**Kick-off: lunar-base "3D printer" exhibit**

A science centre wants a full-size exhibition machine: the "3D printer" of a lunar base, with four hanging robot arms of seven axes each. It prints nothing. The arms act out the building of a part over two work tables. At one table a nozzle, a probe and a gripper work together; at the other a hand handles finished pieces. A main screen with a keyboard and a small operator's place at each table complete the scene.

We build one a year. The centre's own workshop, which has ordinary wood and metal machines, will repair it, so worn or broken pieces must be replaceable there or from a catalogue.

- Size standing: at most 3.8 m wide, 1.5 m deep and 2.8 m high. Mass: at most 600 kg.
- The hall door is 1.3 m wide and 2.5 m high. The floor is up to 15 mm out of level under the machine.
- Table tops between 750 and 1,000 mm high. Each carries 300 N of work in its middle, and 500 N where somebody leans on a corner.
- Payload: 0.3 kg at each tool.
- Supply: one 230 V, 16 A socket. Indoors, dry, normal room temperature.
- Visitors stay behind a barrier 1.5 m clear of the machine, and no arm may come within 0.5 m of it. Its gate is 6 m away by cable run.
- Nobody is inside while the arms run. Opening the gate stops them, and they can be reset and started only from outside. Stops must also be within reach at the machine.
- If power fails, the arms stay where they are. They start again without a homing run.
- Cost aim: €60,000 for materials, bought parts and outside work. With only one to build, that leaves nothing for tooling.

Please come back with a layout, the arm joints worked out against their loads, and an honest list of weak spots.

# The design

**One column between two tables**

Two things decide the layout: arms that hang from above, and visitors who must see past whatever holds them up. A portal with posts at both ends would bend least. But two tables 1,270 mm square with 890 mm between them for the column and its flared head already take 3.43 m, so the posts would stand in front of the end views and use up the remaining width. I choose one column in the middle with a T-shaped canopy. Three arms hang from a round drum over the right table and one red arm hangs over the left.

The price is a cantilever. I allow 80 kg for three arms, their swivels, the plate and the drum, 880 mm out from the column's steel. Two canopy rails of 60 x 40 x 3 tube, 60 mm upright, share it: 785 N x 0.88 m / 2 / 8.6 cm³ = 40 MPa. That is little for S235.

The tables could stand on their own legs, but then every move would mean aligning them to the arms again. I cantilever them too, on two 60 x 40 beams with struts. The visible legs are only cladding. Everything stands on one base with six M16 feet, which screw out by 25 mm.

Tipping needs care. The tables are no seats, but two people of 75 kg on one corner weigh 1.5 kN. With end feet 810 mm out and cross feet at 125 and 360 mm, about 1.4 kN would tip the machine. So the end feet stand 950 mm out, still under the toes, and the cross feet at 125 and 500 mm, where their covers reach no further than the table frames. The line between an end foot and a cross foot passes 492 mm from the column's axis, and the outermost corner of a table top lies 841 mm beyond it. With 465 kg on the axis, it takes 465 x 9.81 x 492 / 841 = 2.7 kN to tip the machine. The console and the three arms pull the weight some 110 mm toward the front right's line, which leaves 4.56 kN x 382 / 841 = 2.1 kN. An end foot then carries about 3.7 kN, and each base rail sees 3.7 kN x 0.75 m / 2 / 8.9 cm³ = 156 MPa, below the yield stress of S235.

The door settles where the machine comes apart. Arms, table tops, drum and canopy come off by screws and plugs. What remains is 1.18 m deep and 2.27 m high, and goes through lengthwise. The canopy sits on eight M12 bolts and two dowels, and no cladding is glued across that joint.

**Cladding without moulds**

Moulded glass laminate would suit these shapes, but moulds for one machine would eat the budget. The cladding is routed, sawn or bent plywood with pine strips, filled and painted, over the welded frame. Dark insets are laser-cut ABS. Nylon powder printing is kept for shapes that a router can't reach cheaply: the canopy's round ends, keyboard pod, desks and arm covers.

**Joints that must hold an arm out**

Seven axes could include a forearm roll, but that needs a large hollow bearing in a slim link. I use a swivel, a shoulder, a double elbow, a double wrist and a tool roll. The five hinges are parallel, so the links stay in one plane and the tool can't tilt out of it. For a mime that is acceptable.

The shoulder is worst with the upper arm at 45 degrees and the rest level. With estimated link masses, that is (1.7 x 0.08 + 4.1 x 0.22 + 1.5 x 0.41 + 1.4 x 0.65 + 0.9 x 0.85) x 9.81, or about 33 N m, payload included. In the same way the upper elbow needs about 19 N m, the lower elbow 12 and the upper wrist 4.

A catalogue hollow servo of 7 N m therefore serves both wrists and the roll, but fails at the lower elbow. Buying complete larger actuators for the other sixteen joints would strain the cost aim. I build one common drive from catalogue parts in turned aluminium housings: a frameless 0.5 N m motor, a 100:1 strain wave reducer and a spring-applied brake. After seal drag it gives (0.5 - 0.015) x 100 x 0.68 = 33 N m continuous and 56 peak. The brake holds 0.6 x 100 = 60 N m. One read head sees both a ring on the rotor and a ring on the output, so the joint knows its angle at switch-on.

At a hinge, the drive sits in a milled 6061 drum 100 mm across. One 6 mm side plate is screwed to the reducer's output; the other runs in an acetal bush on the drum's cap, so the reducer's bearing isn't left to carry the fork alone. A swivel has no second support. Its crossed roller bearing sees about 40 N m of tilt, to be checked against the supplier's rating.

Yoke, wrist, hand and tools are printed in PA12. Nylon creeps under a tight screw, so every loaded screw there clamps a steel sleeve. The arm covers carry nothing but themselves.

The three swivels lie on a 218 mm radius, 378 mm apart. A yoke sweeps a radius of 119 mm, so yokes always pass each other. The arms below them can collide, and the controller has to keep them apart. A dowel stops each swivel at ±95 degrees.

Claw and hand have geared finger servos of 1 N m. At 113 mm, the tip of the longer finger, that is 9 N a finger. Between two of them 0.3 kg, or 2.9 N, needs a friction coefficient of 2.9 / (2 x 9) = 0.16, and rubber pads give well over that.

**Wires, and nobody inside the barrier**

All mains gear lies in one welded steel box in the column's rear. A 2,500 W supply feeds the drives at 48 V, and a 150 W supply feeds controller and screens. With every motor at its rating the arms take 2,206 W.

One feeder an arm, fused at 12 A, carries power and bus from board to board. In the arm its cores run loose, 5.6 mm across, through a tube of 8 mm bore in the swivel's hollow shaft, with a service loop at each hinge. White arms have an outside loop to the hand, which suits the look; some other visible leads are pure dressing.

Five stop buttons and the gate's switch drop two contactors in series, and all brakes close. The only reset and start buttons are on a station at the gate, on 9 m of lead.

**Building and servicing it**

Weld and paint the frames, bolt them together, hang the swivels, then close the shells around the wired box. Table tops and arms are built on the bench. Each arm slides into its yoke, takes four M6 screws and is plugged in. Boards over the bolts and plugs unscrew again. The floor covers slide off their magnets for levelling.

**Against the memo**

Not yet in the model below: floor scanners and other finger servos. It can't be released without them.

- Four arms, seven axes each: met.
- Size: met, 3.45 m wide over the handles, 1.35 m deep and 2.50 m high, against 3.8, 1.5 and 2.8 m.
- Mass: met on estimate, between 465 and 530 kg of the 600 allowed; to be weighed.
- Door: met with canopy, tops, drum and arms off, 1.18 x 2.27 m through 1.3 x 2.5 m. Floor: met, 25 mm of adjustment for 15 mm.
- Table height: met, 870 mm, between 750 and 1,000.
- 300 N in the middle: met; it adds 150 N x 0.51 m / 8.6 cm³ = 9 MPa in each beam, whose steel yields at 235.
- 500 N on a corner: to be tested. If the tubes took no torsion, the nearer beam would see about 250 MPa, which is above its yield stress. They do take torsion, and I expect the corner to sink some 5 mm. Shared by both, it gives 500 N x 0.635 m / 2 / 12.7 cm³ = 13 MPa of shear, beside 250 N x 0.95 m / 8.6 cm³ = 28 MPa of bending. The nearest outrigger sees more: the corner lies beyond it, so it takes 550 N x 0.535 m / 4.8 cm³ = 61 MPa. How much of the load torsion really shares out must be worked out before release.
- Payload 0.3 kg: to be tested. The peak torque covers it, but the outstretched shoulder uses its whole continuous rating, so the show should keep that pose short. How short has still to be worked out from the motor's heating.
- Supply: met, 2,650 W of supplies, about 13 A with their losses, from a 16 A socket. Room temperature: met for the switch box, whose fan carries the supplies' heat off at 250 W / (60 m³/h x 0.33 Wh/m³K) = 13 K.
- Barrier: met; the front arm goes farthest, about 1.03 m from a swivel 0.48 m inside the table's edge. So an arm reaches at most 0.6 m past the machine, which leaves 0.9 m where 0.5 m is asked.
- Gate, reset, start and stops: met by the circuit, with 9 m of lead for a run of 6 m; to be proved at commissioning.
- Nobody inside while the arms run: missed. The arms have no guards of their own, and nothing detects a person who stays inside, so whoever resets them must look first. Safety laser scanners must therefore watch the floor inside the barrier and hold the stop circuit open while anybody is there; they will weigh on the cost aim. Their number and places have to be worked out, since column, cabinet and legs hide parts of the floor, and so has their connection to the safety relay. They don't see somebody who has climbed on a table, so the look before each reset stays.
- Power failure: met for the sixteen large joints, 60 N m of brake against 33; the wrist and roll servos have brakes too, whose holding torque is to be tested. Missed for the fingers: they have no brake, so a gripped piece may drop. They need servos with a self-locking gear and an absolute encoder, which may be larger and heavier. The claw has only 4 mm between its two and the outstretched shoulder nothing to spare, so both must be worked out again with them.
- No homing: met for all 28 arm joints; missed for the fingers, which may need one closing move until their servos are changed.
- Repair: met for the frames, the wooden cladding, flat and turned pieces and catalogue parts. Missed for the printed pieces, driver boards, and ground rotor shafts and cable tubes, which have to be ordered from their files. Will the science centre accept a spare of each with the machine instead? Open for the milled drums: has its workshop a milling machine with a boring head?
- Cost: not costed; materials, bought parts and outside work must be priced against the €60,000 before release. Plywood cladding, one common drive and printing without tools serve it.

Hanging straight, nozzle and probe end 60 and 43 mm above the pad. They are dummies, so I accept that. The claw's fingers would reach 20 mm below the pad's top, and the red hand's would clear theirs by only 5 mm, so the controller has to keep both of these arms bent over the tables.

design.py (build123d, millimetres) builds the pieces and their assembly, and ends with product, the parts list, where each made piece names the folder of its shop programs. Its other words: bodies: what moves as one, the first standing still; joins: how the copies of a body hold; joints: a tree, each at 0 in the pose drawn; couples: gears, screws, belts and cables; cables: drawn only; order: each copy with the way it comes from, and how far; show: about six seconds of the product at work; beside: lies by the product; carries: the load of its use; yearly: how many are made in a year; spec: the ratings, loads, sizes and flows of such a product; drives: what moves each axis; tools: tool points with their payload. Part 1 of 6:

FILE: design.py
"""Exhibition"3D printer": a column with a T canopy, two tables and four hanging seven-axis arms."""

import math
from collections import Counter, defaultdict

from build123d import *


# ---- Steel frame
TUBE_WALL, TUBE_CORNER = 3, 5
SQUARE_TUBE, BEAM_TUBE, BASE_TUBE = (40, 40), (40, 60), (80, 40)
BASE_Z, BASE_Y, BASE_REACH, BASE_ARM_REACH = 55, 60, 990, 540
BASE_RAIL = 1840  # it ends short of the feet, so that a spanner reaches their lock nuts
SEAT_PLATE, THICK_PLATE, THIN_PLATE, ARM_PLATE, SHEET, THIN_SHEET = 15, 12, 10, 8, 2, 1.5
EDGE_BREAK = 0.3  # on cut edges that a hand meets: brushed on sheet, milled on the links
RIVET_NUT, RIVET_HEAD, RIVET_LENGTH, RIVET_THREAD = 7, 9, 12, 8  # countersunk, M5
BASE_TOP = BASE_Z + BASE_TUBE[1] / 2
END_PLATE, END_FOOT_X, END_MAGNETS = (250, 200), 85, [(-85, -50), (-85, 50)]
CROSS_PLATE, CROSS_FOOT_X, CROSS_MAGNETS = (330, 80), 125, [(-60, 15), (60, 15)]
MAGNET, FOOT_SOCKET, FOOT_NUT, FOOT_HEXAGON, FOOT_STUD = (20, 6), (24, 48), 8, (20, 28), 78  # a foot screws out by 25 and still has 15 of thread in its socket
POST_X, POST_Y = 180, 89
STEEL_X, STEEL_Y = POST_X + SQUARE_TUBE[0] / 2, POST_Y + SQUARE_TUBE[1] / 2
POST_FOOT, POST_TOP = BASE_TOP + SEAT_PLATE + THIN_PLATE, 2245
COLUMN_BOLTS = [(x, y) for x in (-165, -55, 55, 165) for y in (-42, 42)]
COLUMN_WASHER, FRAME_STUD = 2.5, (0, 75)
COLUMN_DOWELS, DOWEL, DOWEL_HOLE, COLUMN_CABLE_HOLE = [(-110, 0), (110, 0)], 10, 10.2, 50
LONG_RUNG, SHORT_RUNG = 2 * POST_X - SQUARE_TUBE[0], 2 * POST_Y - SQUARE_TUBE[1]
TRAY_RUNGS, TRAY_SCREW_X = (850, 1400), 130
FRONT_RUNGS, REAR_RUNGS, SIDE_RUNGS = (1950,), (660, 1570, 1950), (400, 1550, 1950)
STILE_LENGTH, STILE_SCREWS, WING_SCREW_Z = 1840, (-840, 0, 840), 2050  # a column face's side strips, and their screws about their middle
RAIL_Z = POST_TOP + SEAT_PLATE + THIN_PLATE + BEAM_TUBE[1] / 2
RAIL_TOP, RAIL_REACH, RAIL_TIE_X, RAIL_SCREWS = RAIL_Z + BEAM_TUBE[1] / 2, 1125, 640, (-600, -150, 150, 600)
HANGER_Y = POST_Y - SQUARE_TUBE[1]
TABLE_PLATE, TABLE_PLATE_Z, TABLE_CABLE_Z = (2 * STEEL_Y, 310), 700, 60
TABLE_BOLTS = [(y, z) for y in (-28, 28) for z in (-115, 0, 115)]
BEAM_START, BEAM_END, BEAM_Y = STEEL_X + THICK_PLATE + THIN_PLATE, 1660, 80
STRUT, STRUT_ANGLE = 400, 30
OUTRIGGER, OUTRIGGER_X, DECK_SCREW_Y = 460, 370, (170, 250)
LEG_SCREW_X, NECK_SCREW_X = (330, 410), 370

# ---- Floor blocks
END_BLOCK, END_BLOCK_X = (400, 226), 600
CROSS_BLOCK, CROSS_BLOCK_Y = (448, 350), 112
BLOCK_REST, BLOCK_REST_Y = (200, 40), 180
BLOCK_SKIRT, BLOCK_BEND = 82, 2
BLOCK_Z = BASE_TOP + THICK_PLATE
SHELL_Z = BLOCK_Z + SHEET + 1  # the blocks slide out from under the shells, to level the feet
STILE_Z = SHELL_Z + STILE_LENGTH / 2
FACE_SCREW_HEIGHTS = (*(STILE_Z + z for z in STILE_SCREWS), WING_SCREW_Z)

# ---- Column and canopy
BOARD, BACK_BOARD, INSET = 12, 18, 3
REBATE, REBATE_DEPTH = BOARD + 1.5, 6
FACE_Y, FACE_BEVEL = 160, 42
FACE_THICK = FACE_Y - STEEL_Y
SHEET_EDGE, STILE_X = FACE_BEVEL + 3, POST_X - 25  # a face's sheet is let in between its bevelled stiles and wings; the joint is filled
SHELL_WIDTH = 2 * (STEEL_Y + REBATE_DEPTH)
COLUMN_X, FLARE_Z, FLARE, CANOPY_Z, HEAD_MITRE = 245, 1950, 200, 2210, 45
HEAD_X, HEAD_TOP = COLUMN_X + FLARE, CANOPY_Z + HEAD_MITRE
COLUMN = [(-COLUMN_X, SHELL_Z), (COLUMN_X, SHELL_Z), (COLUMN_X, FLARE_Z), (HEAD_X, FLARE_Z + FLARE), (HEAD_X, CANOPY_Z),
          (-HEAD_X, CANOPY_Z), (-HEAD_X, FLARE_Z + FLARE), (-COLUMN_X, FLARE_Z)]
WINDOW, WINDOW_HEIGHTS, WINDOW_CORNER = (220, 440), (380, 1100), 12
BOX_SCREWS = [(x, z) for x in (-130, 130) for z in (-150, 150)]  # about a window's middle
NECK_FIXINGS = [(-100, 1445), (100, 1445)]  # the screen's neck
OPENING_WIDTH, OPENINGS = 306, [(380, 440), (sum(TRAY_RUNGS) / 2, 826)]  # middle and height of the rear openings; the switch box goes in through the upper one
BASE_HATCH, BASE_HATCH_SCREWS, TRAY_HATCH, TRAY_HATCH_SCREWS = (390, 524), (350, 484), (300, 620), (220, 600)  # plain covers: no lead goes to either
PANEL_HOLE, PANEL_DEPTH, SOCKET_HEAD, STOP_WALL, STOP_SEAT = 22.4, 40, 20, 5, 34  # 22 mm panel switches; a printed wall is thinned under a stop button's nut
HATCH_KEYHOLE, HATCH_GRIP, HATCH_GRIP_Y = (11, 14), (100, 34, 10), 205  # a hatch hangs on its upper screws, and is lifted off by its bow handle
HATCH_VENT, VENT_SLOT = 140, (86, 6)  # above a hatch's lower edge
SIDE_FOOT, SIDE_WINDOW, SIDE_WINDOW_Z = 857, (180, 910), 1370
SHOULDER_HOLE_Y, SOFFIT_HOLE_X, LEAD_HOLE, CABLE_HOLE = -55, 720, 20, 25
HEIGHT, CROWN_X, CANOPY_X, LOBE_TOP = 2500, 672, 1055, 2370
CANOPY = [(-CANOPY_X, CANOPY_Z), (CANOPY_X, CANOPY_Z), (CANOPY_X, LOBE_TOP), (CROWN_X, HEIGHT), (-CROWN_X, HEIGHT), (-CANOPY_X, LOBE_TOP)]
HANGER_SLOT, HANGER_SLOT_END, SOFFIT_END = 144, 50, 955
BATTEN, LID_SCREW_Y = (40, 30), 70  # the crown and slope boards unscrew, over the frame's bolts and the arms' plugs
CROWN_BATTENS, SLOPE_BATTENS = (112, 2 * CROWN_X - 112), (165, 340)  # along these boards
PRINT_WALL, PRINT_PLAY = 4, 0.3
DRUM_D, DRUM_Z, DRUM_RECESS, DRUM_SLOT = 600, 2115, (200, 5), (70, 14, 3)
DRUM_WALL_HEIGHT, DRUM_WRAP, DRUM_BLOCK, DRUM_LID_SCREWS = CANOPY_Z - DRUM_Z - 2 * BOARD, 359.9, 40, [(-90, -230), (-90, 230)]
COLLAR_RING, COLLAR_GAP = 156, 2  # the floor stands clear of the collars, and a ring covers the gap
ARM_CIRCLE, ARM_ANGLES, DRUM_SCREW_ANGLES = 218, (195, 75, 315), (15, 135, 255)
HEADINGS = {"left": 90, "rear": 68, "front": -67, "red": -38}  # of each arm's bulge, in the middle of its swivel's range
RED_X, RED_PLATE_D, CONE_D, CONE_HEIGHT = -1015, 200, (270, 190), 110
CREST = [(-168, 2118, 8), (168, 2118, 8), (247, 2197, 8), (247, 2455, 4), (-247, 2455, 4), (-247, 2197, 8)]
CREST_SLOT, CREST_SLOTS, STRIP_SLOT, STRIP_SLOT_AT = (115, 6), [(-155, 2422), (155, 2422)], (90, 12), (690, 2280)
CREST_SEAM, CREST_SEAMS = 3, [((212, 2305), (212, 2408)), ((95, 2408), (205, 2292))]
PANEL_NOTCH, PANEL_NOTCH_AT = (95, 10), (178, 1938)  # it runs from the breast panel into the chest panel
KNOB, KNOB_AT = (18, 20), (-27, 2175)
BADGE, BADGE_Z = (290, 142), 2211
BREAST, BREAST_Z = (392, 150), 2020
CHEST = [(-148, 1640, 10), (148, 1640, 10), (196, 1790, 30), (196, 1930, 6), (-196, 1930, 6), (-196, 1790, 30)]
KEYHOLE, KEYHOLE_Z = 74, 1757
STRIP = [(250, 2258), (775, 2258), (775, 2305, 10), (725, 2338, 20), (640, 2355, 20), (250, 2355)]
BAND_WIDTH, BAND_AT = 42, 115

# ---- Console and cabinet: outlines are (y, z)
CONSOLE_X, CONSOLE_SIDE, CONSOLE_BEVEL, CONSOLE_RECESS, SILL = 195, 30, 10, 35, 43
CONSOLE = [(-595, 795), (-FACE_Y, 795), (-FACE_Y, 1388), (-595, 1110)]
CONSOLE_BOARDS = [BOARD, BACK_BOARD, BOARD]
CONSOLE_WIDTH = 2 * (CONSOLE_X - CONSOLE_SIDE + REBATE_DEPTH)
CONSOLE_PANEL = [(-545, 1000, 12), (-470, 1000, 12), (-470, 1045, 12), (-315, 1155, 12), (-215, 1155, 12), (-215, 1300, 12), (-240, 1300, 12), (-545, 1102, 12)]
CONSOLE_GRIP, CONSOLE_SUNK, CONSOLE_VENT, CONSOLE_VENT_AT = (-250, 1222), (6, 18), (200, 110), (-444, 895)
CONSOLE_SLOT, CONSOLE_SLOT_AT, CONSOLE_SLOT_ANGLE = (45, 10, 3), (-352, 1108), 35
CONSOLE_SCREWS = [(x, z) for x in (-135, 135) for z in (885, 1065)]
SLOPE_HOLES = (130, 410)  # down the slope
POD_WIDTH, POD_FACE, POD_ANGLE, POD_EDGE = 300, 122, 42, (-612, 1177)
POD_LIP, POD_DIMPLE, POD_DIMPLE_AT = (150, 8, 24), (12, 3), (-570, 1172)
POD_FLANK, POD_BRACKET, POD_BRACKET_SCREWS = 9, (34, 36, 50), [(12, -10), (12, 10)]  # the pod lifts off two brackets, once the screws in its dimples are out
POD_STOP_AT, DESK_STOP_AT = (-520, 1203), (40, 42)  # a stop button at each control station, on its left flank
KEYBOARD = (272, 102, 6)
SCREEN, SCREEN_AT, SCREEN_LEAN, SCREEN_WINDOW = (455, 325, 45), (0, -385, 1427), 30, (384, 252)
BUMPER, BUMPER_STEP = 62, 6  # the bezel's corners stand out
MONITOR, VESA, NECK_WIDTH = (408, 278, 38), 100, 320  # VESA 100
WAIST = (300, 290)
CABINET_X, CABINET_SIDE, CABINET_BEVEL = 190, 46, 37
CABINET = [(-410, SHELL_Z), (-FACE_Y, SHELL_Z), (-FACE_Y, 690), (-485, 690), (-548, 600)]
CABINET_BOARDS = [0, BACK_BOARD, BOARD, BOARD, BOARD]
CABINET_WIDTH = 2 * (CABINET_X - CABINET_SIDE + REBATE_DEPTH)
LOUVRE, LOUVRE_AT, LOUVRE_PITCH = (104, 10), (-325, 552), 20
KNEE_PLATE, KNEE_SLOT, KNEE_PLATE_AT = (70, 26), (54, 6), 49
DOOR, DOOR_BEVEL = (270, 450, 38), 34
GRIP_SECTION, GRIP_LENGTH = [(-16, 0), (16, 0), (16, 14), (-4, 14)], 130

# ---- Legs and tables: leg outlines are (x, z)
TABLE_X, TABLE_HALF, TABLE_CLIP, TABLE_Z, TABLE_THICK = 1080, 635, 190, 870, 75
DECK_BEVEL, DECK_SEAM, RIM_BEVEL = 6, 2, 15
DECK_SKIN, DECK_RIM, DECK_CORNER_RIM, DESK_LEAD_Y, PANEL_LEAD = 15, 40, 60, -25, -50
TEE_NUT, TEE_FLANGE = (6.5, 12), (15, 1.5)  # M5; a table's top comes off in one piece, by eight screws from below
TABLE_UNDER, BEAM_Z = TABLE_Z - TABLE_THICK, TABLE_Z - DECK_SKIN - BEAM_TUBE[1] / 2
RING, PAD, PAD_THICK, PAD_GROOVE = (435, 235), (315, 115), 9, (540, 8, 2)
CORNER_PAD, CORNER_PAD_STEP, CORNER_PAD_FACET, CORNER_PAD_THICK = 250, 130, 70, 15
HANDLE_D, HANDLE_WALL, HANDLE_HOLE = 24, 2, 24.2
HANDLE_SPAN, HANDLE_BEND, HANDLE_DEPTH, HANDLE_STANDS, HANDLE_DROP = 220, 48, 45, 22, 40
DESK_WIDTH, DESK_FACE, DESK_ANGLE, DESK_EDGE = 300, 190, 52, (-72, -48)
DESK_RAIL, DESK_SLOT = (8, 176, 4), (60, 7, 2)
DESK_SCREWS, DESK_BOSS, INSERT, WASHER = [(-128, 52), (128, 52)], (26, 32, 14), (6, 10), (10, 5.3, 1)  # a desk comes off by two screws from under the table
DISPLAY, DISPLAY_X, KEYPAD, KEYPAD_X = (216, 136, 6), -20, (32, 124, 6), 114
LEG_Y, LEG_SIDE, LEG_SKIN, LEG_BEVEL, LEG_BEND = 125, 25, 4, 14, 36
NECK_END, NECK_TOP = TABLE_X - TABLE_HALF, TABLE_Z - INSET
LEG_FRONT = [(690, SHELL_Z), (690, 240, LEG_BEND), (535, 395, LEG_BEND), (355, 395, 60), (355, 545, 60), (520, 545, LEG_BEND), (1000, 750, LEG_BEND), (1000, TABLE_UNDER)]
LEG = [(COLUMN_X, SHELL_Z), *LEG_FRONT, (NECK_END, TABLE_UNDER, 12), (NECK_END, NECK_TOP), (COLUMN_X, NECK_TOP)]
LEG_INSET = [(260, 104, 4), (628, 104, 4), (628, 195, 10), (498, 325, 10), (260, 325, 4)]
LEG_SEAM, LEG_GROOVE = [(652, 110), (652, 212), (512, 352), (370, 352), (312, 410), (312, 530), (370, 588), (500, 588)], (6, 2)
LEG_SLOT, LEG_SLOT_AT = (80, 6), (555, 207)
TOE_Y, TOE_BEVEL, TOE_SLOT_X = 90, 28, 904
TOE = [LEG_FRONT[0], (1005, SHELL_Z), (1005, 190), (865, 330), (790, 365), (565, 365), LEG_FRONT[1]]
TOE_INSET = [(708, 96, 4), (870, 96, 4), (870, 172, 10), (810, 232, 10), (708, 232, 4)]

# ---- Switch box: a folded tray with a welded floor and roof, whose rear flanges are fixed panels
TRAY, TRAY_DEPTH, TRAY_Z, BOX_PANEL, WELD_GAP = (300, 810), FACE_Y + POST_Y - SQUARE_TUBE[1] / 2, sum(TRAY_RUNGS) / 2, 115, 0.2
SWITCHES, SWITCH_HEIGHT = {"Mains inlet": -105, "Isolator": -35, "Station socket": 35, "Stop button": 105}, 52  # in the floor's panel
FAN, FAN_BORE, FAN_SCREWS, FAN_AT, GRILLE_PITCH = (80, 80, 25), 76, 71.5, 50, 9  # behind the roof's panel
GLAND_HOLE, GLAND_THREAD, GLAND_HEAD, FEEDER_GLANDS, FEEDER_DEPTH, EARTH_GLAND = 12.2, 8, 22, (-45, -15, 15, 45), 70, (110, 0)  # M12 x 1.5
BOX_HOLE, BOX_PASSAGE = 30, 25  # the grommets in back and sides let an HDMI plug through
CLINCH, CLINCH_SHANK = (8.7, 2), (6.4, 0.9)  # self-clinching nut M5
TRAY_STUD, STUD, TOOTHED_WASHER, NUT = (9, -95), 16, 0.6, (5, 8, 4.7)
# Each unit's width, height and depth, and its place
UNITS = {"Drive supply": ((127, 295, 60), (-82, -100)), "Logic supply": ((97, 159, 30), (85, -170)), "Controller": ((120, 130, 45), (85, 0)),
         "Earth bar": ((12, 130, 12), (9, -190))}
TOP_HAT, TOP_HAT_LENGTH, TOP_HAT_ROWS, TOP_HAT_SCREWS = (35, 27, 7.5, 1), 280, (125, 222), [(-125, 0), (125, 0)]  # rail 35 x 7.5 to IEC 60715
CLIPPED = {"Breaker": ((36, 85, 70), (-115, TOP_HAT_ROWS[0])), "Contactor": ((55, 85, 100), (-60, TOP_HAT_ROWS[0])),
           "Safety relay": ((23, 99, 114), (60, TOP_HAT_ROWS[0])), "Terminal block": ((160, 44, 45), (0, TOP_HAT_ROWS[1]))}
SECOND_CONTACTOR = 58  # beside the first

STATION, STATION_WALL, STATION_SCREWS, STATION_EYE, STATION_GLAND_Z, STATION_Y = (250, 80, 70), 3, (234, 64), (40, 14), 15, 1500
STATION_FITTINGS = {"Gate socket": -82.5, "Start button": -27.5, "Reset button": 27.5, "Stop button": 82.5}
COIL_Y, COIL_RADIUS, COIL_PITCH, COIL_TURNS = 840, 110, 9, 8  # 9 m of lead in all

# ---- Arms: link outlines lie in the plane of the arm, x toward its bulge and y up; z is along the hinges
SWIVEL_Z, RED_SWIVEL_Z = 2060, 2090
SHOULDER_OUT, SHOULDER_DROP, RED_SHOULDER_DROP = 65, 180, 230
UPPER_ARM, ELBOW, FOREARM, WRIST, HAND = 225, 120, 275, 90, 120
COLLAR_D, COLLAR_TOP, COLLAR_BOTTOM, COLLAR_BOLTS = 136, -63, 16, 110
YOKE_D, YOKE_BACK, YOKE_HALF, YOKE_DECK = 140, 106, 66, 14
YOKE_SLOT, YOKE_SLOT_AT = (36, 5, 2), (-44, -38)
FEEDER_AT, FEEDER_CHANNEL = (-82, 0), 12  # a feeder's hole in its plate, and the depth of its way through the collar's top
STOP_PIN, STOP_PIN_DEPTH, STOP_ANGLE, STOP_GROOVE = 54, 10, 95, (DOWEL + 0.6, 8)  # the swivel's end stop
YOKE_EAR, YOKE_HOLE, SERVO_GRIP = 10, 18, 3  # an ear under its screws' heads; the line plug's way through the deck; the length that a servo's screws clamp
LIMITER, LIMITER_HEAD = {3: 5, 4: 6, 5: 8, 6: 9}, {3: (8, 0.5), 4: (9, 1), 5: (14, 1.5), 6: (14, 1.5)}  # headed steel sleeves by screw size
DRUM_R, DRUM_HALF, CAP_THICK, CAP_SPIGOT, CAP_BORE, CAP_SCREWS = 50, 40, 3, 2, 18, 91
CAP_PASSAGE = 16  # in the cap's grommet: a line plug, 14.4 over its corners, goes through
NECK, NECK_SCREWS, CHANNEL = (60, 110), [(-20, 95), (20, 95)], (24, 24)
FORK_HALF, SIDE_PLATE, PLATE_END, PILOT, STUB, BUSH_D, BUSH_FLANGE = 41, 6, 37, 24, 22, 25, (29, 0.8)
UPPER_PLATE = [(-4, 0), (-4, -UPPER_ARM), (30, -210), (74, -150, 20), (74, -75, 20), (30, -15)]
SPACER_D, SPACER_THREAD, ELBOW_HOLE, DIMPLE = 16, 12, 24, (6, 3)
UPPER_SPACERS, UPPER_SCREWS = [(20, -85), (55, -140)], [(55, -82), (20, -145)]
UPPER_CABLE_X, UPPER_TIES = 37, (-62, 62 - UPPER_ARM)  # the cable is tied down here, between its service loops
FORE_PLATE = [(-30, 0), (-40, -90, 20), (-40, -200, 20), (-24, -FOREARM), (24, -FOREARM), (24, -130, 20), (34, 0)]
FORE_END, FORE_SPACERS, FORE_SCREWS = 27, [(-22, -78), (-22, -205)], [(-22, -108), (-22, -175)]
UPPER_PLUG_Z, PLUG_WINDOW = -50, (16, 56)  # the upper arm's line plug lies in a window of its idle plate
FUSE, FUSE_AT, FORE_PLUG_Y, FUSE_WINDOW, FUSE_WINDOW_Y = (10, 10, 36), (8, -130, -47.5), -86, (16, 118), -107  # so do the forearm's plug and fuse
INLINE_PLUG, LINE_PLUG, INLINE_BORE = (30, 22, 40), (12, 12, 30), 10
VIDEO_PLUG, USB_PLUG = (20, 11, 56), (16, 9, 56)  # HDMI type A and USB type A, each mated
SHELL_WALL, SHELL_BEVEL, KNUCKLE_R, KNUCKLE_TOP, WRIST_KNUCKLE_R = 2.5, 10, 48, 66, 42
BIG_OPENING, SMALL_OPENING = 72, 54  # under the discs
UPPER_OUTLINE = [(-44, 18), (-44, -18), (-12, -53), (-12, -172), (-44, -207), (-44, -243), (-18, -269), (18, -269), (66, -256), (138, -196), (118, -22),
                 (62, 24), (18, 44), (-18, 44)]
UPPER_PANEL = [(72, -60, 6), (72, -170, 6), (116, -186, 6), (101, -44, 6)]
FORE_OUTLINE = [(-44, 18), (-44, -40), (-64, -66), (-64, -188), (-38, -250), (-38, -291), (-16, -313), (16, -313), (38, -291), (38, -135), (66, -98),
                (66, -22), (18, 44), (-18, 44)]
FORE_PANEL = [(-2, -62, 5), (-2, -215, 5), (20, -215, 5), (20, -128, 5), (48, -92, 5), (48, -62, 5)]
FORE_HOLE, FORE_HOLES = 5, [(9, -140 - 28 * k) for k in range(3)]
RED_UPPER_OUTLINE = [(-44, 18), (-44, -18), (-12, -53), (-12, -172), (-44, -207), (-44, -243), (-18, -269), (18, -269), (62, -238), (102, -165), (84, -68),
                     (114, -42), (114, -8), (62, 24), (18, 44), (-18, 44)]
RED_UPPER_PANEL = [(34, -100, 5), (34, -170, 5), (84, -160, 5), (72, -100, 5)]
RED_FORE_OUTLINE = [(-44, 18), (-50, -60), (-50, -215), (-38, -250), (-38, -291), (-16, -313), (16, -313), (38, -291), (46, -240), (62, -60), (44, 18),
                    (18, 44), (-18, 44)]
RED_FORE_PANEL = [(-2, -62, 5), (-2, -215, 5), (30, -215, 5), (42, -62, 5)]
UPPER_HALF, FORE_HALF, RED_UPPER_HALF, RED_FORE_HALF, FORE_LEAD_X, FORE_LEAD_Y = 60, 57, 63, 62, 72, -78
WRIST_R, WRIST_LOW_R, WRIST_LOW_HALF = 38, 34, 22
PLUG_HOLE, WRIST_BORE, WRIST_WINDOW, WRIST_GROOVE = 28, 12, (24, 30, 20), (14, 6)  # fingers and plugs reach the servos' backs through these
HAND_D, FORK_BASE, FORK_DUCT, FORK_HUB, SLEEVE_SEAT, SLEEVE_LEAD = 88, (40, 48), 35, (22, 2.5), 32, 10
CLAW, CLAW_PIVOT, CLAW_WEB_X, FINGER_THICK = (70, 76, 92), (17, 108), -23, 20
CLAW_WALL, CLAW_PLATE, CLAW_SCREW_X = 3, 8, 14  # the claw comes off its plate by four screws in its flanks
JAW_TIP, JAW_ANGLE, JAW_LENGTH = (30, -80), 14, 22  # the jaws stand parallel when the claw has closed by their angle
JAW_TOP = (JAW_TIP[0] - JAW_LENGTH * math.sin(math.radians(JAW_ANGLE)), JAW_TIP[1] + JAW_LENGTH * math.cos(math.radians(JAW_ANGLE)))
CLAW_FINGER = [(-4, 14), (-12, -8), (18, -24, 20), (33, -46, 10), JAW_TOP, JAW_TIP, (54, -80, 6), (64, -48, 30), (42, -4, 30)]
CLAW_PAD, CLAW_PAD_LENGTH = [(-10, 0), (10, 0), (10, 6), (8, 6), (0, 3), (-8, 6), (-10, 6)], 20  # its vee holds round work on two lines
PALM_PIVOT, PALM_BRACKET = (48, 30), 8
RED_TIP, TIP_KNOB, TIP_KNOB_AT = [(-19, -90), (-31, -97, 2), (-34, -113, 2), (-19, -113, 3), (-1, -97)], 8, (-11, -96.5)
RED_FINGER = [(0, 14), (0, -14), (26, -22, 6), (-8, -76, 10), RED_TIP[0], RED_TIP[-1], (14, -84, 10), (62, -18, 10), (50, 8, 10)]
NOZZLE, PROBE = (80, 66, 108), (60, 24, 125)

# ---- Joint drive: z = 0 is the reducer's mounting face, and its output looks along +z
REDUCER_D, REDUCER_CASE, OUTPUT_D, OUTPUT_Z, CASE_SCREWS, OUTPUT_SCREWS, RATIO = 90, 14, 70, 19, 82, 58, 100
HOUSING_D, FLANGE_Z, WEB_Z, REAR_BORE, HOUSING_END = 74, -5, -19, 82, -28
STATOR_D, STATOR_BORE, STATOR_Z = 60, 36, (-25, -8)
ROTOR_D, ROTOR_BORE, ROTOR_Z = 35, 20, (-24, -10)
BEARING, FRONT_BEARING_Z, REAR_BEARING_Z = (17, 26, 5), -7, -31  # 6803
SHAFT_BORE, HUB_BORE, HUB_FLAT, MAGNET_BORE, GENERATOR_Z = 11, 16, 7.25, 14, (3, 12)
SHIELD_END, BRAKE_END, MAGNET_END, BOARD_Z, BOARD_THICK = -33, -45, -48, -50, 1.6
HUB_END, SHAFT_END, NOSE_END, PILOT_END = -41, -44, 18, OUTPUT_Z + 3
# Three seals shut the gear's grease in: a lip seal round the shaft, a second between the shaft's nose and the output, and an O-ring under the case.
SHAFT_SEAL, SHAFT_SEAL_Z, NOSE_SEAL, NOSE_SEAL_Z = (17, 25, 3), -1, (14, 20, 3), 14
CASE_RING, CASE_GROOVE = (68, 1.5), (2.1, 1.15)  # bore and cord; width and depth: squeezed by 23%, and 73% full
# The cable tube is held at both ends. Its 0.08 of play at most in the rear bush lets the output's ring run out by 0.04, or 0.25 degrees.
GUIDE_TUBE, GUIDE_D, REAR_BUSH = (10, 1), 9.96, (10, 12, 6)
GUIDE_Z, TUBE_BUSH_Z = (MAGNET_END + 0.5, PILOT_END + 0.5), (NOSE_END + 0.5, PILOT_END + 2)  # bush, tube and ring each stop on a shoulder, which sets the read gap
ROTOR_RING, OUTPUT_RING, ENCODER_HEAD = 34, 20, (36, 15.5, 1.5)  # one head reads both rings: the rotor's angle, and the joint's own
DRIVER_D, DRIVER_BORE, DRIVER_SCREW_HOLE = 74, 14, 3.2
BUS_PLUG_ROWS, PLUG_PEG, PLUG_MOUTH = (-20, 31.5), (5.35, -4.32, 3), -9  # six-pole Micro-Fit 3.0 sockets, with two pegs each
STACK_SCREWS, LEAD_AT, MOTOR_LEAD_HOLE = 66, (-26, 0), 6
SERVO_D, SERVO_LENGTH, SERVO_FLANGE, SERVO_PILOT, SERVO_SCREWS, TOOL_SCREWS = 58, 36, 4, 16, 46, 34
MINI_D, MINI_LENGTH, MINI_FLANGE, MINI_SCREWS, FINGER_SCREWS = 30, 24, 3, 18, 12

# ---- Screws: pitch and clearance hole by size
PITCH = {3: 0.5, 4: 0.7, 5: 0.8, 6: 1, 8: 1.25, 10: 1.5, 12: 1.75, 16: 2}
CLEAR = {3: 3.4, 4: 4.5, 5: 5.5, 6: 6.6, 8: 9, 10: 11, 12: 13.5}
WOOD_PILOT = 2.8

ON, UNDER = (Align.CENTER, Align.CENTER, Align.MIN), (Align.CENTER, Align.CENTER, Align.MAX)
WORLD, FLIP, HALF_TURN = Location(), Rot(180, 0, 0), Rot(0, 0, 180)


# ======================================================================== Sketches and features that many pieces share

def inset(points, by):
    """An anticlockwise outline with its edges moved inward: by is one distance, or one for each edge."""
    by = by if isinstance(by, list) else [by] * len(points)
    moved = []
    for k, point in enumerate(points):
        before, here, after = (Vector(*points[j % len(points)][:2]) for j in (k - 1, k, k + 1))
        a, b = (here - before).normalized(), (after - here).normalized()
        turn = a.cross(b).Z
        corner = here + (b * by[k - 1] - a * by[k]) / turn
        moved.append((corner.X, corner.Y, *(radius - math.copysign(by[k], turn) for radius in point[2:])))
    return moved


def rounded(points, radius):
    return [(x, y, radius) for x, y, *_ in points]


def profile(points, z=0, plane=Plane.XY):
    """A closed outline; a corner's third number is its radius."""
    with BuildSketch(plane.offset(z)) as sketch:
        Polygon(*(point[:2] for point in points), align=None)
        for x, y, *radius in points:
            if radius:
                fillet(sketch.vertices().sort_by_distance((x, y, 0))[0], radius[0])
    return sketch.sketch


def clipped(half_x, half_y, clip):
    """A rectangle with its corners cut off at 45 degrees."""
    right = [(half_x - clip, -half_y), (half_x, clip - half_y), (half_x, half_y - clip), (half_x - clip, half_y)]
    return right + [(-x, -y) for x, y in right]


def ring(diameter, count=4, start=45):
    """Places on a bolt circle."""
    return [polar(diameter / 2, start + 360 * k / count) for k in range(count)]


def corners_of(size):
    """Places at the corners of a rectangle, the lower two first."""
    return [(across * size[0] / 2, up * size[1] / 2) for up in (-1, 1) for across in (-1, 1)]


def polar(radius, angle):
    return radius * math.cos(math.radians(angle)), radius * math.sin(math.radians(angle))


def at(points, z):
    return Locations(*((x, y, z) for x, y in points))


def facing(origin, normal, x_dir=None):
    return Plane(origin=origin, x_dir=x_dir, z_dir=normal).location


def bevelled(points, bottom, top, bevel, edges=None):
    """Adds a slab whose upper edges (all, or those listed) are bevelled at 45 degrees."""
    by = [bevel * (edges is None or k in edges) for k in range(len(points))]
    extrude(profile(points, bottom), top - bevel - bottom, dir=(0, 0, 1))
    loft([profile(points, top - bevel), profile(inset(points, by), top)], ruled=True)


def pocket(points, bottom, top):
    extrude(profile(points, bottom), top - bottom, dir=(0, 0, 1), mode=Mode.SUBTRACT)


def bore(diameter, depth):
    Cylinder(diameter / 2, depth, align=UNDER, mode=Mode.SUBTRACT)


def tapped(size, depth):
    """A blind thread with its deeper core hole."""
    bore(size, depth)
    bore(size - PITCH[size], depth + 3 * PITCH[size])


def countersunk(size, depth, head=None):
    head = head or 2.24 * size
    bore(CLEAR[size], depth)
    Cone(CLEAR[size] / 2, head / 2, (head - CLEAR[size]) / 2, align=UNDER, mode=Mode.SUBTRACT)


def limited(size, length, above=0):
    """The seat of a steel sleeve that takes a screw's force off the nylon. z = 0 is its head's face, and above is what its screw comes through."""
    head, thick = LIMITER_HEAD[size]
    bore(LIMITER[size] + 0.2, length)
    with Locations((0, 0, above)):
        bore(head + 0.4, above + thick)


def turned(points):
    """Adds the solid of revolution of a half section of (diameter, z) points."""
    revolve(profile([(d / 2, z) for d, z in points], plane=Plane.XZ), Axis.Z)


def mirrored(part, about=Plane.YZ):
    with BuildPart() as other:
        add(part)
        mirror(about=about, mode=Mode.REPLACE)
    return other.part


def tube(size, length, start=0):
    """Adds a length of hollow section along z."""
    with BuildSketch(Plane.XY.offset(start)) as section:
        RectangleRounded(*size, TUBE_CORNER)
        RectangleRounded(size[0] - 2 * TUBE_WALL, size[1] - 2 * TUBE_WALL, TUBE_CORNER - TUBE_WALL, mode=Mode.SUBTRACT)
    extrude(section.sketch, length)


def on_wall(size, heights):
    """Places on a tube's -y wall."""
    return [facing((0, -size[1] / 2, z), (0, -1, 0)) for z in heights]


def rivet_holes(seats):
    with Locations(*seats):
        bore(RIVET_NUT, TUBE_WALL)
        Cone(RIVET_NUT / 2, RIVET_HEAD / 2, (RIVET_HEAD - RIVET_NUT) / 2, align=UNDER, mode=Mode.SUBTRACT)


def plate(size, thickness, corner=5):
    with BuildSketch() as blank:
        RectangleRounded(*size, corner)
    extrude(blank.sketch, thickness)


def folded(reach, width, height, both=False):
    """Adds thin sheet that lies on z = 0 and is folded up at x = reach. It starts at x = 0, or is folded up on both sides."""
    flange = [(reach, 0, BLOCK_BEND + THIN_SHEET), (reach, height), (reach - THIN_SHEET, height), (reach - THIN_SHEET, THIN_SHEET, BLOCK_BEND)]
    other = [(-x, *rest) for x, *rest in flange[::-1]] if both else [(0, THIN_SHEET), (0, 0)]
    extrude(profile([*flange, *other], plane=Plane.XZ), width / 2, both=True)


def deburred(blank, thickness):
    """Sheet with its cut edges broken on both sides. Round holes stay square, for the screws, glands and clinch nuts that fill them."""
    with BuildPart() as sheet:
        add(blank)
        skins = [face for face in sheet.faces() if 2 * face.area / sum(edge.length for edge in face.edges()) > 1.1 * thickness]
        borders = Counter(edge for face in skins for edge in face.edges())
        chamfer([edge for edge, count in borders.items() if count == 1 and not edge.is_closed], EDGE_BREAK)
    return sheet.part


def board_place(outer, k):
    """Where the board on edge k of a box's outline lies: x runs along the edge and y inward."""
    (x0, y0, *_), (x1, y1, *_) = outer[k], outer[(k + 1) % len(outer)]
    return Location((x0, y0, 0), math.degrees(math.atan2(y1 - y0, x1 - x0)))


def board_section(outer, inner, k):
    """The mitred section of that board."""
    j, flat = (k + 1) % len(outer), Plane(board_place(outer, k))
    return [tuple(flat.to_local_coords(Vector(*corner[:2])))[:2] for corner in (outer[k], outer[j], inner[j], inner[k])]


def board(section, width):
    extrude(profile(section), width / 2, both=True)


# ======================================================================== Steel frame

BASE_ARM = BASE_ARM_REACH - BASE_Y - BASE_TUBE[0] / 2
DRUM_PLATE_Z, RED_PLATE_Z = (z + OUTPUT_Z - COLLAR_TOP for z in (SWIVEL_Z, RED_SWIVEL_Z))
DRUM_HANGER, RED_HANGER = (RAIL_TOP - z - ARM_PLATE for z in (DRUM_PLATE_Z, RED_PLATE_Z))
LID_STANDOFF, DRUM_BLOCK_THICK = CANOPY_Z - BOARD - DRUM_PLATE_Z - ARM_PLATE, DRUM_PLATE_Z - DRUM_Z - BOARD
BEAM_OUTSIDE = BEAM_Y + BEAM_TUBE[0] / 2
ARM_PLACES = [polar(ARM_CIRCLE, angle) for angle in ARM_ANGLES]
DRUM_SCREWS = [polar(ARM_CIRCLE, angle) for angle in DRUM_SCREW_ANGLES]
POST_NUTS = on_wall(SQUARE_TUBE, [z - POST_FOOT for z in FACE_SCREW_HEIGHTS])
RUNG_NUTS = on_wall(SQUARE_TUBE, [LONG_RUNG / 2 + side * TRAY_SCREW_X for side in (-1, 1)])
RAIL_NUTS = on_wall(BEAM_TUBE[::-1], [RAIL_REACH + x for x in RAIL_SCREWS])
BEAM_NUTS = on_wall(BEAM_TUBE[::-1], [x - BEAM_START for x in LEG_SCREW_X])
NECK_NUTS = [facing((side * BEAM_TUBE[1] / 2, 0, NECK_SCREW_X - BEAM_START), (side, 0, 0)) for side in (-1, 1)]  # either way up
BEAM_TIE = 2 * BEAM_Y - BEAM_TUBE[0]


def make_base_rail():
    with BuildPart() as rail:
        tube(BASE_TUBE, BASE_RAIL)
    return rail.part


def make_base_arm():
    with BuildPart() as arm:
        tube(BASE_TUBE, BASE_ARM)
    return arm.part


def foot_plate(size, feet, magnets):
    with BuildPart() as foot:
        plate(size, THICK_PLATE)
        with BuildSketch():
            with Locations(*((x, 0) for x in feet)):
                RegularPolygon(FOOT_SOCKET[0] / 2 + 0.1, 6, major_radius=False)
        extrude(amount=THICK_PLATE, mode=Mode.SUBTRACT)
        with at(magnets, THICK_PLATE):
            bore(MAGNET[0] + 0.2, THICK_PLATE)
    return foot.part


def make_end_foot_plate():
    return foot_plate(END_PLATE, [END_FOOT_X], END_MAGNETS)


def make_cross_foot_plate():
    return foot_plate(CROSS_PLATE, [-CROSS_FOOT_X, CROSS_FOOT_X], CROSS_MAGNETS)


def make_block_rest():
    """It carries the inner end of a cross block."""
    with BuildPart() as rest:
        plate(BLOCK_REST, THICK_PLATE)
    return rest.part


def column_plate(thickness, bolt_hole, dowel_hole, earth_threads=()):
    with BuildPart() as end:
        plate((2 * STEEL_X, 2 * STEEL_Y), thickness)
        Hole(COLUMN_CABLE_HOLE / 2)
        with at(COLUMN_BOLTS, thickness):
            bore(bolt_hole, thickness)
        with at(COLUMN_DOWELS, thickness):
            bore(dowel_hole, thickness)
        for place in earth_threads:
            with at([place], thickness):
                bore(5, thickness)
    return end.part


def make_seat_plate():
    return column_plate(SEAT_PLATE, 12, DOWEL)


def make_flange_plate():
    return column_plate(THIN_PLATE, CLEAR[12], DOWEL_HOLE, [FRAME_STUD])


def make_post():
    with BuildPart() as post:
        tube(SQUARE_TUBE, POST_TOP - POST_FOOT)
        rivet_holes(POST_NUTS)
    return post.part


def make_long_rung():
    with BuildPart() as rung:
        tube(SQUARE_TUBE, LONG_RUNG)
    return rung.part


def make_tray_rung():
    with BuildPart() as rung:
        tube(SQUARE_TUBE, LONG_RUNG)
        rivet_holes(RUNG_NUTS)
    return rung.part


def make_short_rung():
    with BuildPart() as rung:
        tube(SQUARE_TUBE, SHORT_RUNG)
    return rung.part


def make_canopy_rail():
    with BuildPart() as rail:
        tube(BEAM_TUBE[::-1], 2 * RAIL_REACH)
        rivet_holes(RAIL_NUTS)
    return rail.part


def make_drum_hanger():
    with BuildPart() as hanger:
        tube(BASE_TUBE, DRUM_HANGER)
    return hanger.part


def make_red_hanger():
    with BuildPart() as hanger:
        tube(BASE_TUBE, RED_HANGER)
    return hanger.part


def arm_mount(angle):
    """Four M8 clearance holes and the feeder's hole, turned to the arm's heading."""
    with Locations(Rot(0, 0, angle)):
        with at(ring(COLLAR_BOLTS), ARM_PLATE):
            bore(CLEAR[8], ARM_PLATE)
        with at([FEEDER_AT], ARM_PLATE):
            bore(LEAD_HOLE, ARM_PLATE)


def make_drum_plate():
    with BuildPart() as disc:
        Cylinder(DRUM_D / 2 - BOARD - 4, ARM_PLATE, align=ON)
        for place, angle in zip(ARM_PLACES, HEADINGS.values()):
            with Locations(place):
                arm_mount(angle)
        with at(DRUM_SCREWS + DRUM_LID_SCREWS, ARM_PLATE):
            bore(5, ARM_PLATE)
    return disc.part


def make_red_plate():
    with BuildPart() as disc:
        Cylinder(RED_PLATE_D / 2, ARM_PLATE, align=ON)
        arm_mount(HEADINGS["red"])
    return disc.part


def table_plate(thickness, bolt_hole):
    with BuildPart() as mount:
        plate(TABLE_PLATE, thickness)
        with at(TABLE_BOLTS, thickness):
            bore(bolt_hole, thickness)
        with at([(0, TABLE_CABLE_Z)], thickness):
            bore(30, thickness)
    return mount.part


def make_table_pad():
    return table_plate(THICK_PLATE, 10)


def make_table_plate():
    return table_plate(THIN_PLATE, CLEAR[10])


def make_table_beam():
    with BuildPart() as beam:
        tube(BEAM_TUBE[::-1], BEAM_END - BEAM_START)
        rivet_holes(BEAM_NUTS + NECK_NUTS)
    return beam.part


def make_table_strut():
    with BuildPart() as strut:
        tube(SQUARE_TUBE, STRUT + 100, -50)
        split(bisect_by=Plane.XY.rotated((0, -STRUT_ANGLE, 0)))
        split(bisect_by=Plane(Pos(0, 0, STRUT) * Rot(0, 90 - STRUT_ANGLE, 0)), keep=Keep.BOTTOM)
    return strut.part


def make_outrigger():
    with BuildPart() as outrigger:
        tube(SQUARE_TUBE, OUTRIGGER)
        with Locations(*on_wall(SQUARE_TUBE, [y - BEAM_OUTSIDE for y in DECK_SCREW_Y])):
            bore(FACE_HOLE, SQUARE_TUBE[1])
    return outrigger.part


def make_beam_tie():
    with BuildPart() as tie:
        tube(SQUARE_TUBE, BEAM_TIE)
    return tie.part


# ======================================================================== Switch box and hatches

BOX_END = (TRAY_DEPTH - THIN_SHEET, TRAY[0] - 2 * (THIN_SHEET + WELD_GAP), BOX_PANEL)
END_PANEL = facing((BOX_END[0], 0, 0), (1, 0, 0), (0, 1, 0))  # the outside of the floor's or the roof's flange
END_NUTS = [(x, TRAY[1] / 2 + y) for x, y in corners_of(TRAY_HATCH_SCREWS)[:2]]
FAN_HOLES, ROOF_GLANDS = corners_of((FAN_SCREWS, FAN_SCREWS)), [(FEEDER_DEPTH, y) for y in FEEDER_GLANDS]
TRAY_SCREWS = corners_of((2 * TRAY_SCREW_X, TRAY_RUNGS[1] - TRAY_RUNGS[0]))
TRAY_HOLES = [Pos(0, 0, THIN_SHEET), *(facing((side * (TRAY[0] / 2 - THIN_SHEET), TABLE_PLATE_Z + TABLE_CABLE_Z - TRAY_Z, TRAY_DEPTH - FACE_Y), (-side, 0, 0)) for side in (-1, 1))]


def tray_blank():
    with BuildPart() as tray:
        folded(TRAY[0] / 2, TRAY[1], TRAY_DEPTH, both=True)
        with at([*TRAY_SCREWS, TRAY_STUD, *((x, row) for x, _ in TOP_HAT_SCREWS for row in TOP_HAT_ROWS)], THIN_SHEET):
            bore(CLEAR[5], THIN_SHEET)
        with at([(x + dx, y + dy) for size, (x, y) in UNITS.values() for dx, dy in unit_screws(size)], THIN_SHEET):
            bore(CLEAR[4], THIN_SHEET)
        with Locations(*TRAY_HOLES):
            bore(BOX_HOLE, THIN_SHEET)
    return tray.part


def make_tray():
    return deburred(tray_blank(), THIN_SHEET)


def unit_screws(size):
    return [(0, side * (size[1] / 2 - 10)) for side in (-1, 1)]


def box_end():
    """Floor or roof; its corners are cut off for the tray's bends."""
    with BuildPart() as end:
        folded(*BOX_END)
        chamfer(end.edges().filter_by(Axis.Z).group_by(Axis.X)[0], BLOCK_BEND)
        with Locations(END_PANEL), at(END_NUTS, 0):
            bore(CLINCH_SHANK[0], THIN_SHEET)
    return end.part


def box_floor_blank():
    with BuildPart() as floor:
        add(box_end())
        with Locations(END_PANEL), at([(x, SWITCH_HEIGHT) for x in SWITCHES.values()], 0):
            bore(PANEL_HOLE, THIN_SHEET)
        with at([EARTH_GLAND], THIN_SHEET):
            bore(GLAND_HOLE, THIN_SHEET)
    return floor.part


def make_box_floor():
    return deburred(box_floor_blank(), THIN_SHEET)


def box_roof_blank():
    with BuildPart() as roof:
        add(box_end())
        with at(ROOF_GLANDS, THIN_SHEET):
            bore(GLAND_HOLE, THIN_SHEET)
        with BuildSketch(Plane(END_PANEL * Pos(0, FAN_AT))):
            with Locations(*FAN_HOLES):
                Circle(CLEAR[4] / 2)
            for y in (GRILLE_PITCH * (k - 3.5) for k in range(8)):
                with Locations((0, y)):
                    SlotOverall(round(math.sqrt(FAN_BORE ** 2 - 4 * y ** 2)), VENT_SLOT[1])
        extrude(amount=-THIN_SHEET, mode=Mode.SUBTRACT)
    return roof.part


def make_box_roof():
    return deburred(box_roof_blank(), THIN_SHEET)


def grip_screws():
    return [(side * HATCH_GRIP[0] / 2, HATCH_GRIP_Y) for side in (-1, 1)]


def rear_hatch(size, pattern, screw):
    eye, drop = HATCH_KEYHOLE
    with BuildPart() as hatch:
        plate(size, SHEET, 15)
        with at(corners_of(pattern), SHEET):
            bore(CLEAR[screw], SHEET)
        with at(grip_screws(), SHEET):
            bore(CLEAR[4], SHEET)
        with BuildSketch():
            with Locations((0, HATCH_VENT - size[1] / 2)), GridLocations(100, 20, 2, 10):
                SlotOverall(*VENT_SLOT)
            with Locations(*((x, y - drop) for x, y in corners_of(pattern)[2:])):
                Circle(eye / 2)
                Rectangle(CLEAR[screw], drop, align=(Align.CENTER, Align.MIN))
        extrude(amount=SHEET, mode=Mode.SUBTRACT)
    return hatch.part


def base_hatch_blank():
    return rear_hatch(BASE_HATCH, BASE_HATCH_SCREWS, 4)


def make_base_hatch():
    return deburred(base_hatch_blank(), SHEET)


def tray_hatch_blank():
    return rear_hatch(TRAY_HATCH, TRAY_HATCH_SCREWS, 5)


def make_tray_hatch():
    return deburred(tray_hatch_blank(), SHEET)


# ======================================================================== Floor blocks

END_PLATE_X = BASE_REACH - END_PLATE[0] / 2
CROSS_PLATE_Y = BASE_ARM_REACH - CROSS_PLATE[1] / 2


def block_skirt(width):
    """A bend that starts at x = 0, and the skirt that hangs from it; its cut edges are broken."""
    outer = BLOCK_BEND + SHEET
    with BuildPart() as skirt:
        with BuildSketch(Plane.XZ):
            with Locations((0, -BLOCK_BEND)):
                Circle(outer)
                Circle(BLOCK_BEND, mode=Mode.SUBTRACT)
                Rectangle(outer, outer, align=Align.MIN, mode=Mode.INTERSECT)
            with Locations((BLOCK_BEND, -BLOCK_BEND)):
                Rectangle(SHEET, BLOCK_SKIRT - BLOCK_BEND, align=(Align.MIN, Align.MAX))
        extrude(amount=width / 2 - SHEET, both=True)
        ends = [edge for edge in skirt.edges().filter_by(Plane.XZ) if edge.length > 1.1 * SHEET]
        chamfer([*ends, *skirt.edges().filter_by(Axis.Y).group_by(Axis.Z)[0]], EDGE_BREAK)
    return skirt.part


def floor_block(size):
    """A lid, open at x = 0, with a skirt folded down on its other three sides."""
    outer = BLOCK_BEND + SHEET
    length, half = size[0] - outer, size[1] / 2 - outer
    end, side = block_skirt(2 * half), block_skirt(length)
    with BuildPart() as block:
        Box(length, 2 * half, SHEET, align=(Align.MIN, Align.CENTER, Align.MIN))
        chamfer(block.edges().filter_by(Axis.Y).group_by(Axis.X)[0], EDGE_BREAK)
        with Locations((length, 0)):
            add(end)
        with Locations(Location((length / 2, half), 90), Location((length / 2, -half), -90)):
            add(side)
    return block.part


def make_end_block():
    return floor_block(END_BLOCK)


def make_cross_block():
    return floor_block(CROSS_BLOCK)


# ======================================================================== Column and canopy: a face's outside is z = 0

FACE_LAND = -FACE_THICK + REBATE_DEPTH
FACE_HOLE, FACE_COUNTERBORE, FACE_GRIP = 6.5, 12, 14  # the holes allow for the welded frame; FACE_GRIP is the wood under a canopy screw's head
FLARE_SECTION = board_section(COLUMN, inset(COLUMN, [0, 0, BOARD, BOARD, 0, 0, 0, 0]), 2)
SHOULDER_SECTION = board_section(COLUMN, inset(COLUMN, [0, 0, BOARD, BOARD, 0, 0, 0, 0]), 3)
CROWN_SECTION, SLOPE_SECTION = (board_section(CANOPY, inset(CANOPY, [0, 0, BOARD, BOARD, BOARD, 0]), k) for k in (3, 2))
SIDE_TOP = FLARE_Z + 4


def face_screws(places):
    with at(places, 0):
        bore(FACE_HOLE, FACE_THICK)
        bore(FACE_COUNTERBORE, FACE_THICK - FACE_GRIP)


def head_corners(radius):
    """The mitres at which the column's head meets the canopy."""
    return [(HEAD_X, CANOPY_Z), (HEAD_X - HEAD_MITRE, HEAD_TOP, radius), (HEAD_MITRE - HEAD_X, HEAD_TOP, radius), (-HEAD_X, CANOPY_Z)]

HEAD = [*COLUMN[:2], (*COLUMN[2], 12), COLUMN[3], (HEAD_X, HEAD_TOP), (-HEAD_X, HEAD_TOP), COLUMN[6], (*COLUMN[7], 12)]  # before it is mitred
MITRED_HEAD = [*HEAD[:4], *head_corners(14), *HEAD[6:]]
STILE_SECTION = [(STILE_X, -FACE_THICK), (COLUMN_X - REBATE, -FACE_THICK), (COLUMN_X - REBATE, FACE_LAND), (COLUMN_X, FACE_LAND), (COLUMN_X, -FACE_BEVEL),
                 (COLUMN_X - FACE_BEVEL, 0), (COLUMN_X - SHEET_EDGE, 0), (COLUMN_X - SHEET_EDGE, -BOARD), (STILE_X, -BOARD)]


def head_inside(by, top=0):
    """The face's outline, drawn in at its sides."""
    return [(*corner[:2], 12) if k in (3, 6) else corner for k, corner in enumerate(inset(HEAD, [0, by, by, by, top, by, by, by]))]


def column_face(windows):
    """windows: the width, height and middle of each opening."""
    with BuildPart() as face:
        extrude(profile(head_inside(SHEET_EDGE + 0.2)), -BOARD)
        extrude(profile(MITRED_HEAD), -BOARD, mode=Mode.INTERSECT)
        with BuildSketch():
            for width, height, z in windows:
                with Locations((0, z)):
                    RectangleRounded(width, height, WINDOW_CORNER)
        extrude(amount=-BOARD, mode=Mode.SUBTRACT)
        with at([(x, z) for x in (-POST_X, POST_X) for z in FACE_SCREW_HEIGHTS], 0):
            bore(FACE_COUNTERBORE, BOARD)
    return face.part


def make_face_stile():
    """It lies along z, with its outside toward +y."""
    with BuildPart() as stile:
        board(STILE_SECTION, STILE_LENGTH)
        with Locations(*(facing((POST_X, -BOARD, z), (0, 1, 0)) for z in STILE_SCREWS)):
            bore(FACE_HOLE, FACE_THICK)
    return stile.part


def make_face_wing():
    spigot = inset([point[:2] for point in HEAD], [0, REBATE, REBATE, REBATE, 0, REBATE, REBATE, REBATE])
    with BuildPart() as wing:
        bevelled(HEAD, FACE_LAND, 0, FACE_BEVEL, (1, 2, 3, 5, 6, 7))
        extrude(profile([(*point, 10) if k in (2, 7) else point for k, point in enumerate(spigot)], -FACE_THICK), REBATE_DEPTH)
        extrude(profile(MITRED_HEAD), -FACE_THICK, mode=Mode.INTERSECT)
        with Locations((STILE_X, SHELL_Z + STILE_LENGTH)):
            Box(HEAD_X, HEAD_X, FACE_THICK, align=(Align.MIN, Align.MIN, Align.MAX), mode=Mode.INTERSECT)
        pocket(head_inside(SHEET_EDGE, -BOARD), -BOARD, 0)
        with at([(POST_X, WING_SCREW_Z)], 0):
            bore(FACE_HOLE, FACE_THICK)
    return wing.part


def make_face_wing_left():
    return mirrored(make_face_wing())


def make_column_face():
    fixings = [(x, z + dz) for z in WINDOW_HEIGHTS for x, dz in BOX_SCREWS] + NECK_FIXINGS
    with BuildPart() as face:
        add(column_face([(*WINDOW, z) for z in WINDOW_HEIGHTS]))
        with Locations(*(facing((x, z, -BOARD), (0, 0, -1)) for x, z in fixings)):
            countersunk(4, BOARD, 8)
    return face.part


def make_column_rear():
    with BuildPart() as face:
        add(column_face([(OPENING_WIDTH, height, z) for z, height in OPENINGS]))
        with Locations((0, OPENINGS[0][0])), at(corners_of(BASE_HATCH_SCREWS), 0):
            bore(WOOD_PILOT, BOARD)
    return face.part


def make_column_side():
    with BuildPart() as side:
        with Locations((0, SIDE_FOOT)):
            Box(SHELL_WIDTH, SIDE_TOP - SIDE_FOOT, BOARD, align=(Align.CENTER, Align.MIN, Align.MAX))
        with BuildSketch():
            with Locations((0, SIDE_WINDOW_Z)):
                RectangleRounded(*SIDE_WINDOW, 25)
        extrude(amount=-BOARD, mode=Mode.SUBTRACT)
        chamfer(side.faces().sort_by(Axis.Z)[-1].inner_wires()[0].edges(), 7)
    return side.part


def make_side_strip():
    with BuildPart() as strip:
        plate((SIDE_WINDOW[0] + 30, SIDE_WINDOW[1] + 30), INSET)
        with BuildSketch():
            with Locations((0, 350), (0, -340)), GridLocations(0, 20, 1, 7):
                SlotOverall(100, 8)
        extrude(amount=INSET, mode=Mode.SUBTRACT)
    return strip.part


def make_flare_board():
    with BuildPart() as flare:
        board(FLARE_SECTION, SHELL_WIDTH)
    return flare.part


SHOULDER_HOLE = facing((SHOULDER_SECTION[1][0] / 2, 0, -SHOULDER_HOLE_Y), (0, -1, 0))


def make_shoulder_board():
    with BuildPart() as shoulder:
        board(SHOULDER_SECTION, SHELL_WIDTH)
        with Locations(SHOULDER_HOLE):
            bore(LEAD_HOLE, BOARD)
    return shoulder.part


def make_flare_band():
    """A dark band that wraps from the face round the flare's bevel: x points out of the flare, y out of the face."""
    path = [(-FACE_BEVEL - 45, 0), (-FACE_BEVEL, 0), (0, -FACE_BEVEL), (0, -FACE_BEVEL - 30)]
    outside = inset([*path, (path[0][0], path[3][1])][::-1], [0, -INSET, -INSET, -INSET, 0])[1:]
    with BuildPart() as band:
        extrude(profile([*path, *outside]), BAND_WIDTH / 2, both=True)
        fillet(band.edges().filter_by(Axis.Y).group_by(Axis.X)[0], BAND_WIDTH / 2 - 3)
    return band.part


def make_canopy_face():
    notch = [(HEAD_X + 10, CANOPY_Z - 10), *head_corners(12)[1:3], (-HEAD_X - 10, CANOPY_Z - 10)]
    with BuildPart() as face:
        bevelled(CANOPY, FACE_LAND, 0, FACE_BEVEL, (0, 2, 3, 4))
        extrude(profile(inset(CANOPY, [REBATE, 0, REBATE, REBATE, REBATE, 0]), -FACE_THICK), REBATE_DEPTH)
        pocket(notch, -FACE_THICK, 0)
        with BuildSketch(Plane.XY.offset(-FACE_THICK)):  # hollowed from behind
            with Locations((0, 2395)):
                RectangleRounded(2 * CROWN_X - 20, 110, 20)
            with Locations((-830, 2292), (830, 2292)):
                RectangleRounded(380, 66, 20)
        extrude(amount=FACE_THICK - BOARD, mode=Mode.SUBTRACT)
        face_screws([(x, RAIL_Z) for x in RAIL_SCREWS])
    return face.part


def lid_screws(battens):
    return [facing((along, 0, across), (0, -1, 0)) for along in battens for across in (-LID_SCREW_Y, LID_SCREW_Y)]


def canopy_lid(section, battens):
    with BuildPart() as lid:
        board(section, SHELL_WIDTH)
        with Locations(*lid_screws(battens)):
            countersunk(4, BOARD, 8)
    return lid.part


def make_crown_board():
    return canopy_lid(CROWN_SECTION, CROWN_BATTENS)


def make_slope_board():
    return canopy_lid(SLOPE_SECTION, SLOPE_BATTENS)


def make_batten():
    with BuildPart() as batten:
        Box(*BATTEN, 2 * STEEL_Y, align=(Align.CENTER, Align.MIN, Align.CENTER))
        with Locations(*lid_screws([0])):
            bore(WOOD_PILOT, 16)
    return batten.part


def make_soffit():
    with BuildPart() as soffit:
        with Locations((HEAD_X - BOARD, 0)):
            Box(SOFFIT_END - HEAD_X + BOARD, SHELL_WIDTH, BOARD, align=(Align.MIN, Align.CENTER, Align.MIN))
        with at([(SOFFIT_HOLE_X, SHOULDER_HOLE_Y)], BOARD):
            bore(LEAD_HOLE, BOARD)
    return soffit.part


def hanger_slot(depth):
    """Lets a piece slide round the hangers from the canopy's end."""
    with BuildSketch() as slot:
        with Locations((HANGER_SLOT_END, 0)):
            RectangleRounded(DRUM_D, HANGER_SLOT, 10, align=(Align.MAX, Align.CENTER))
    extrude(slot.sketch, depth, mode=Mode.SUBTRACT)
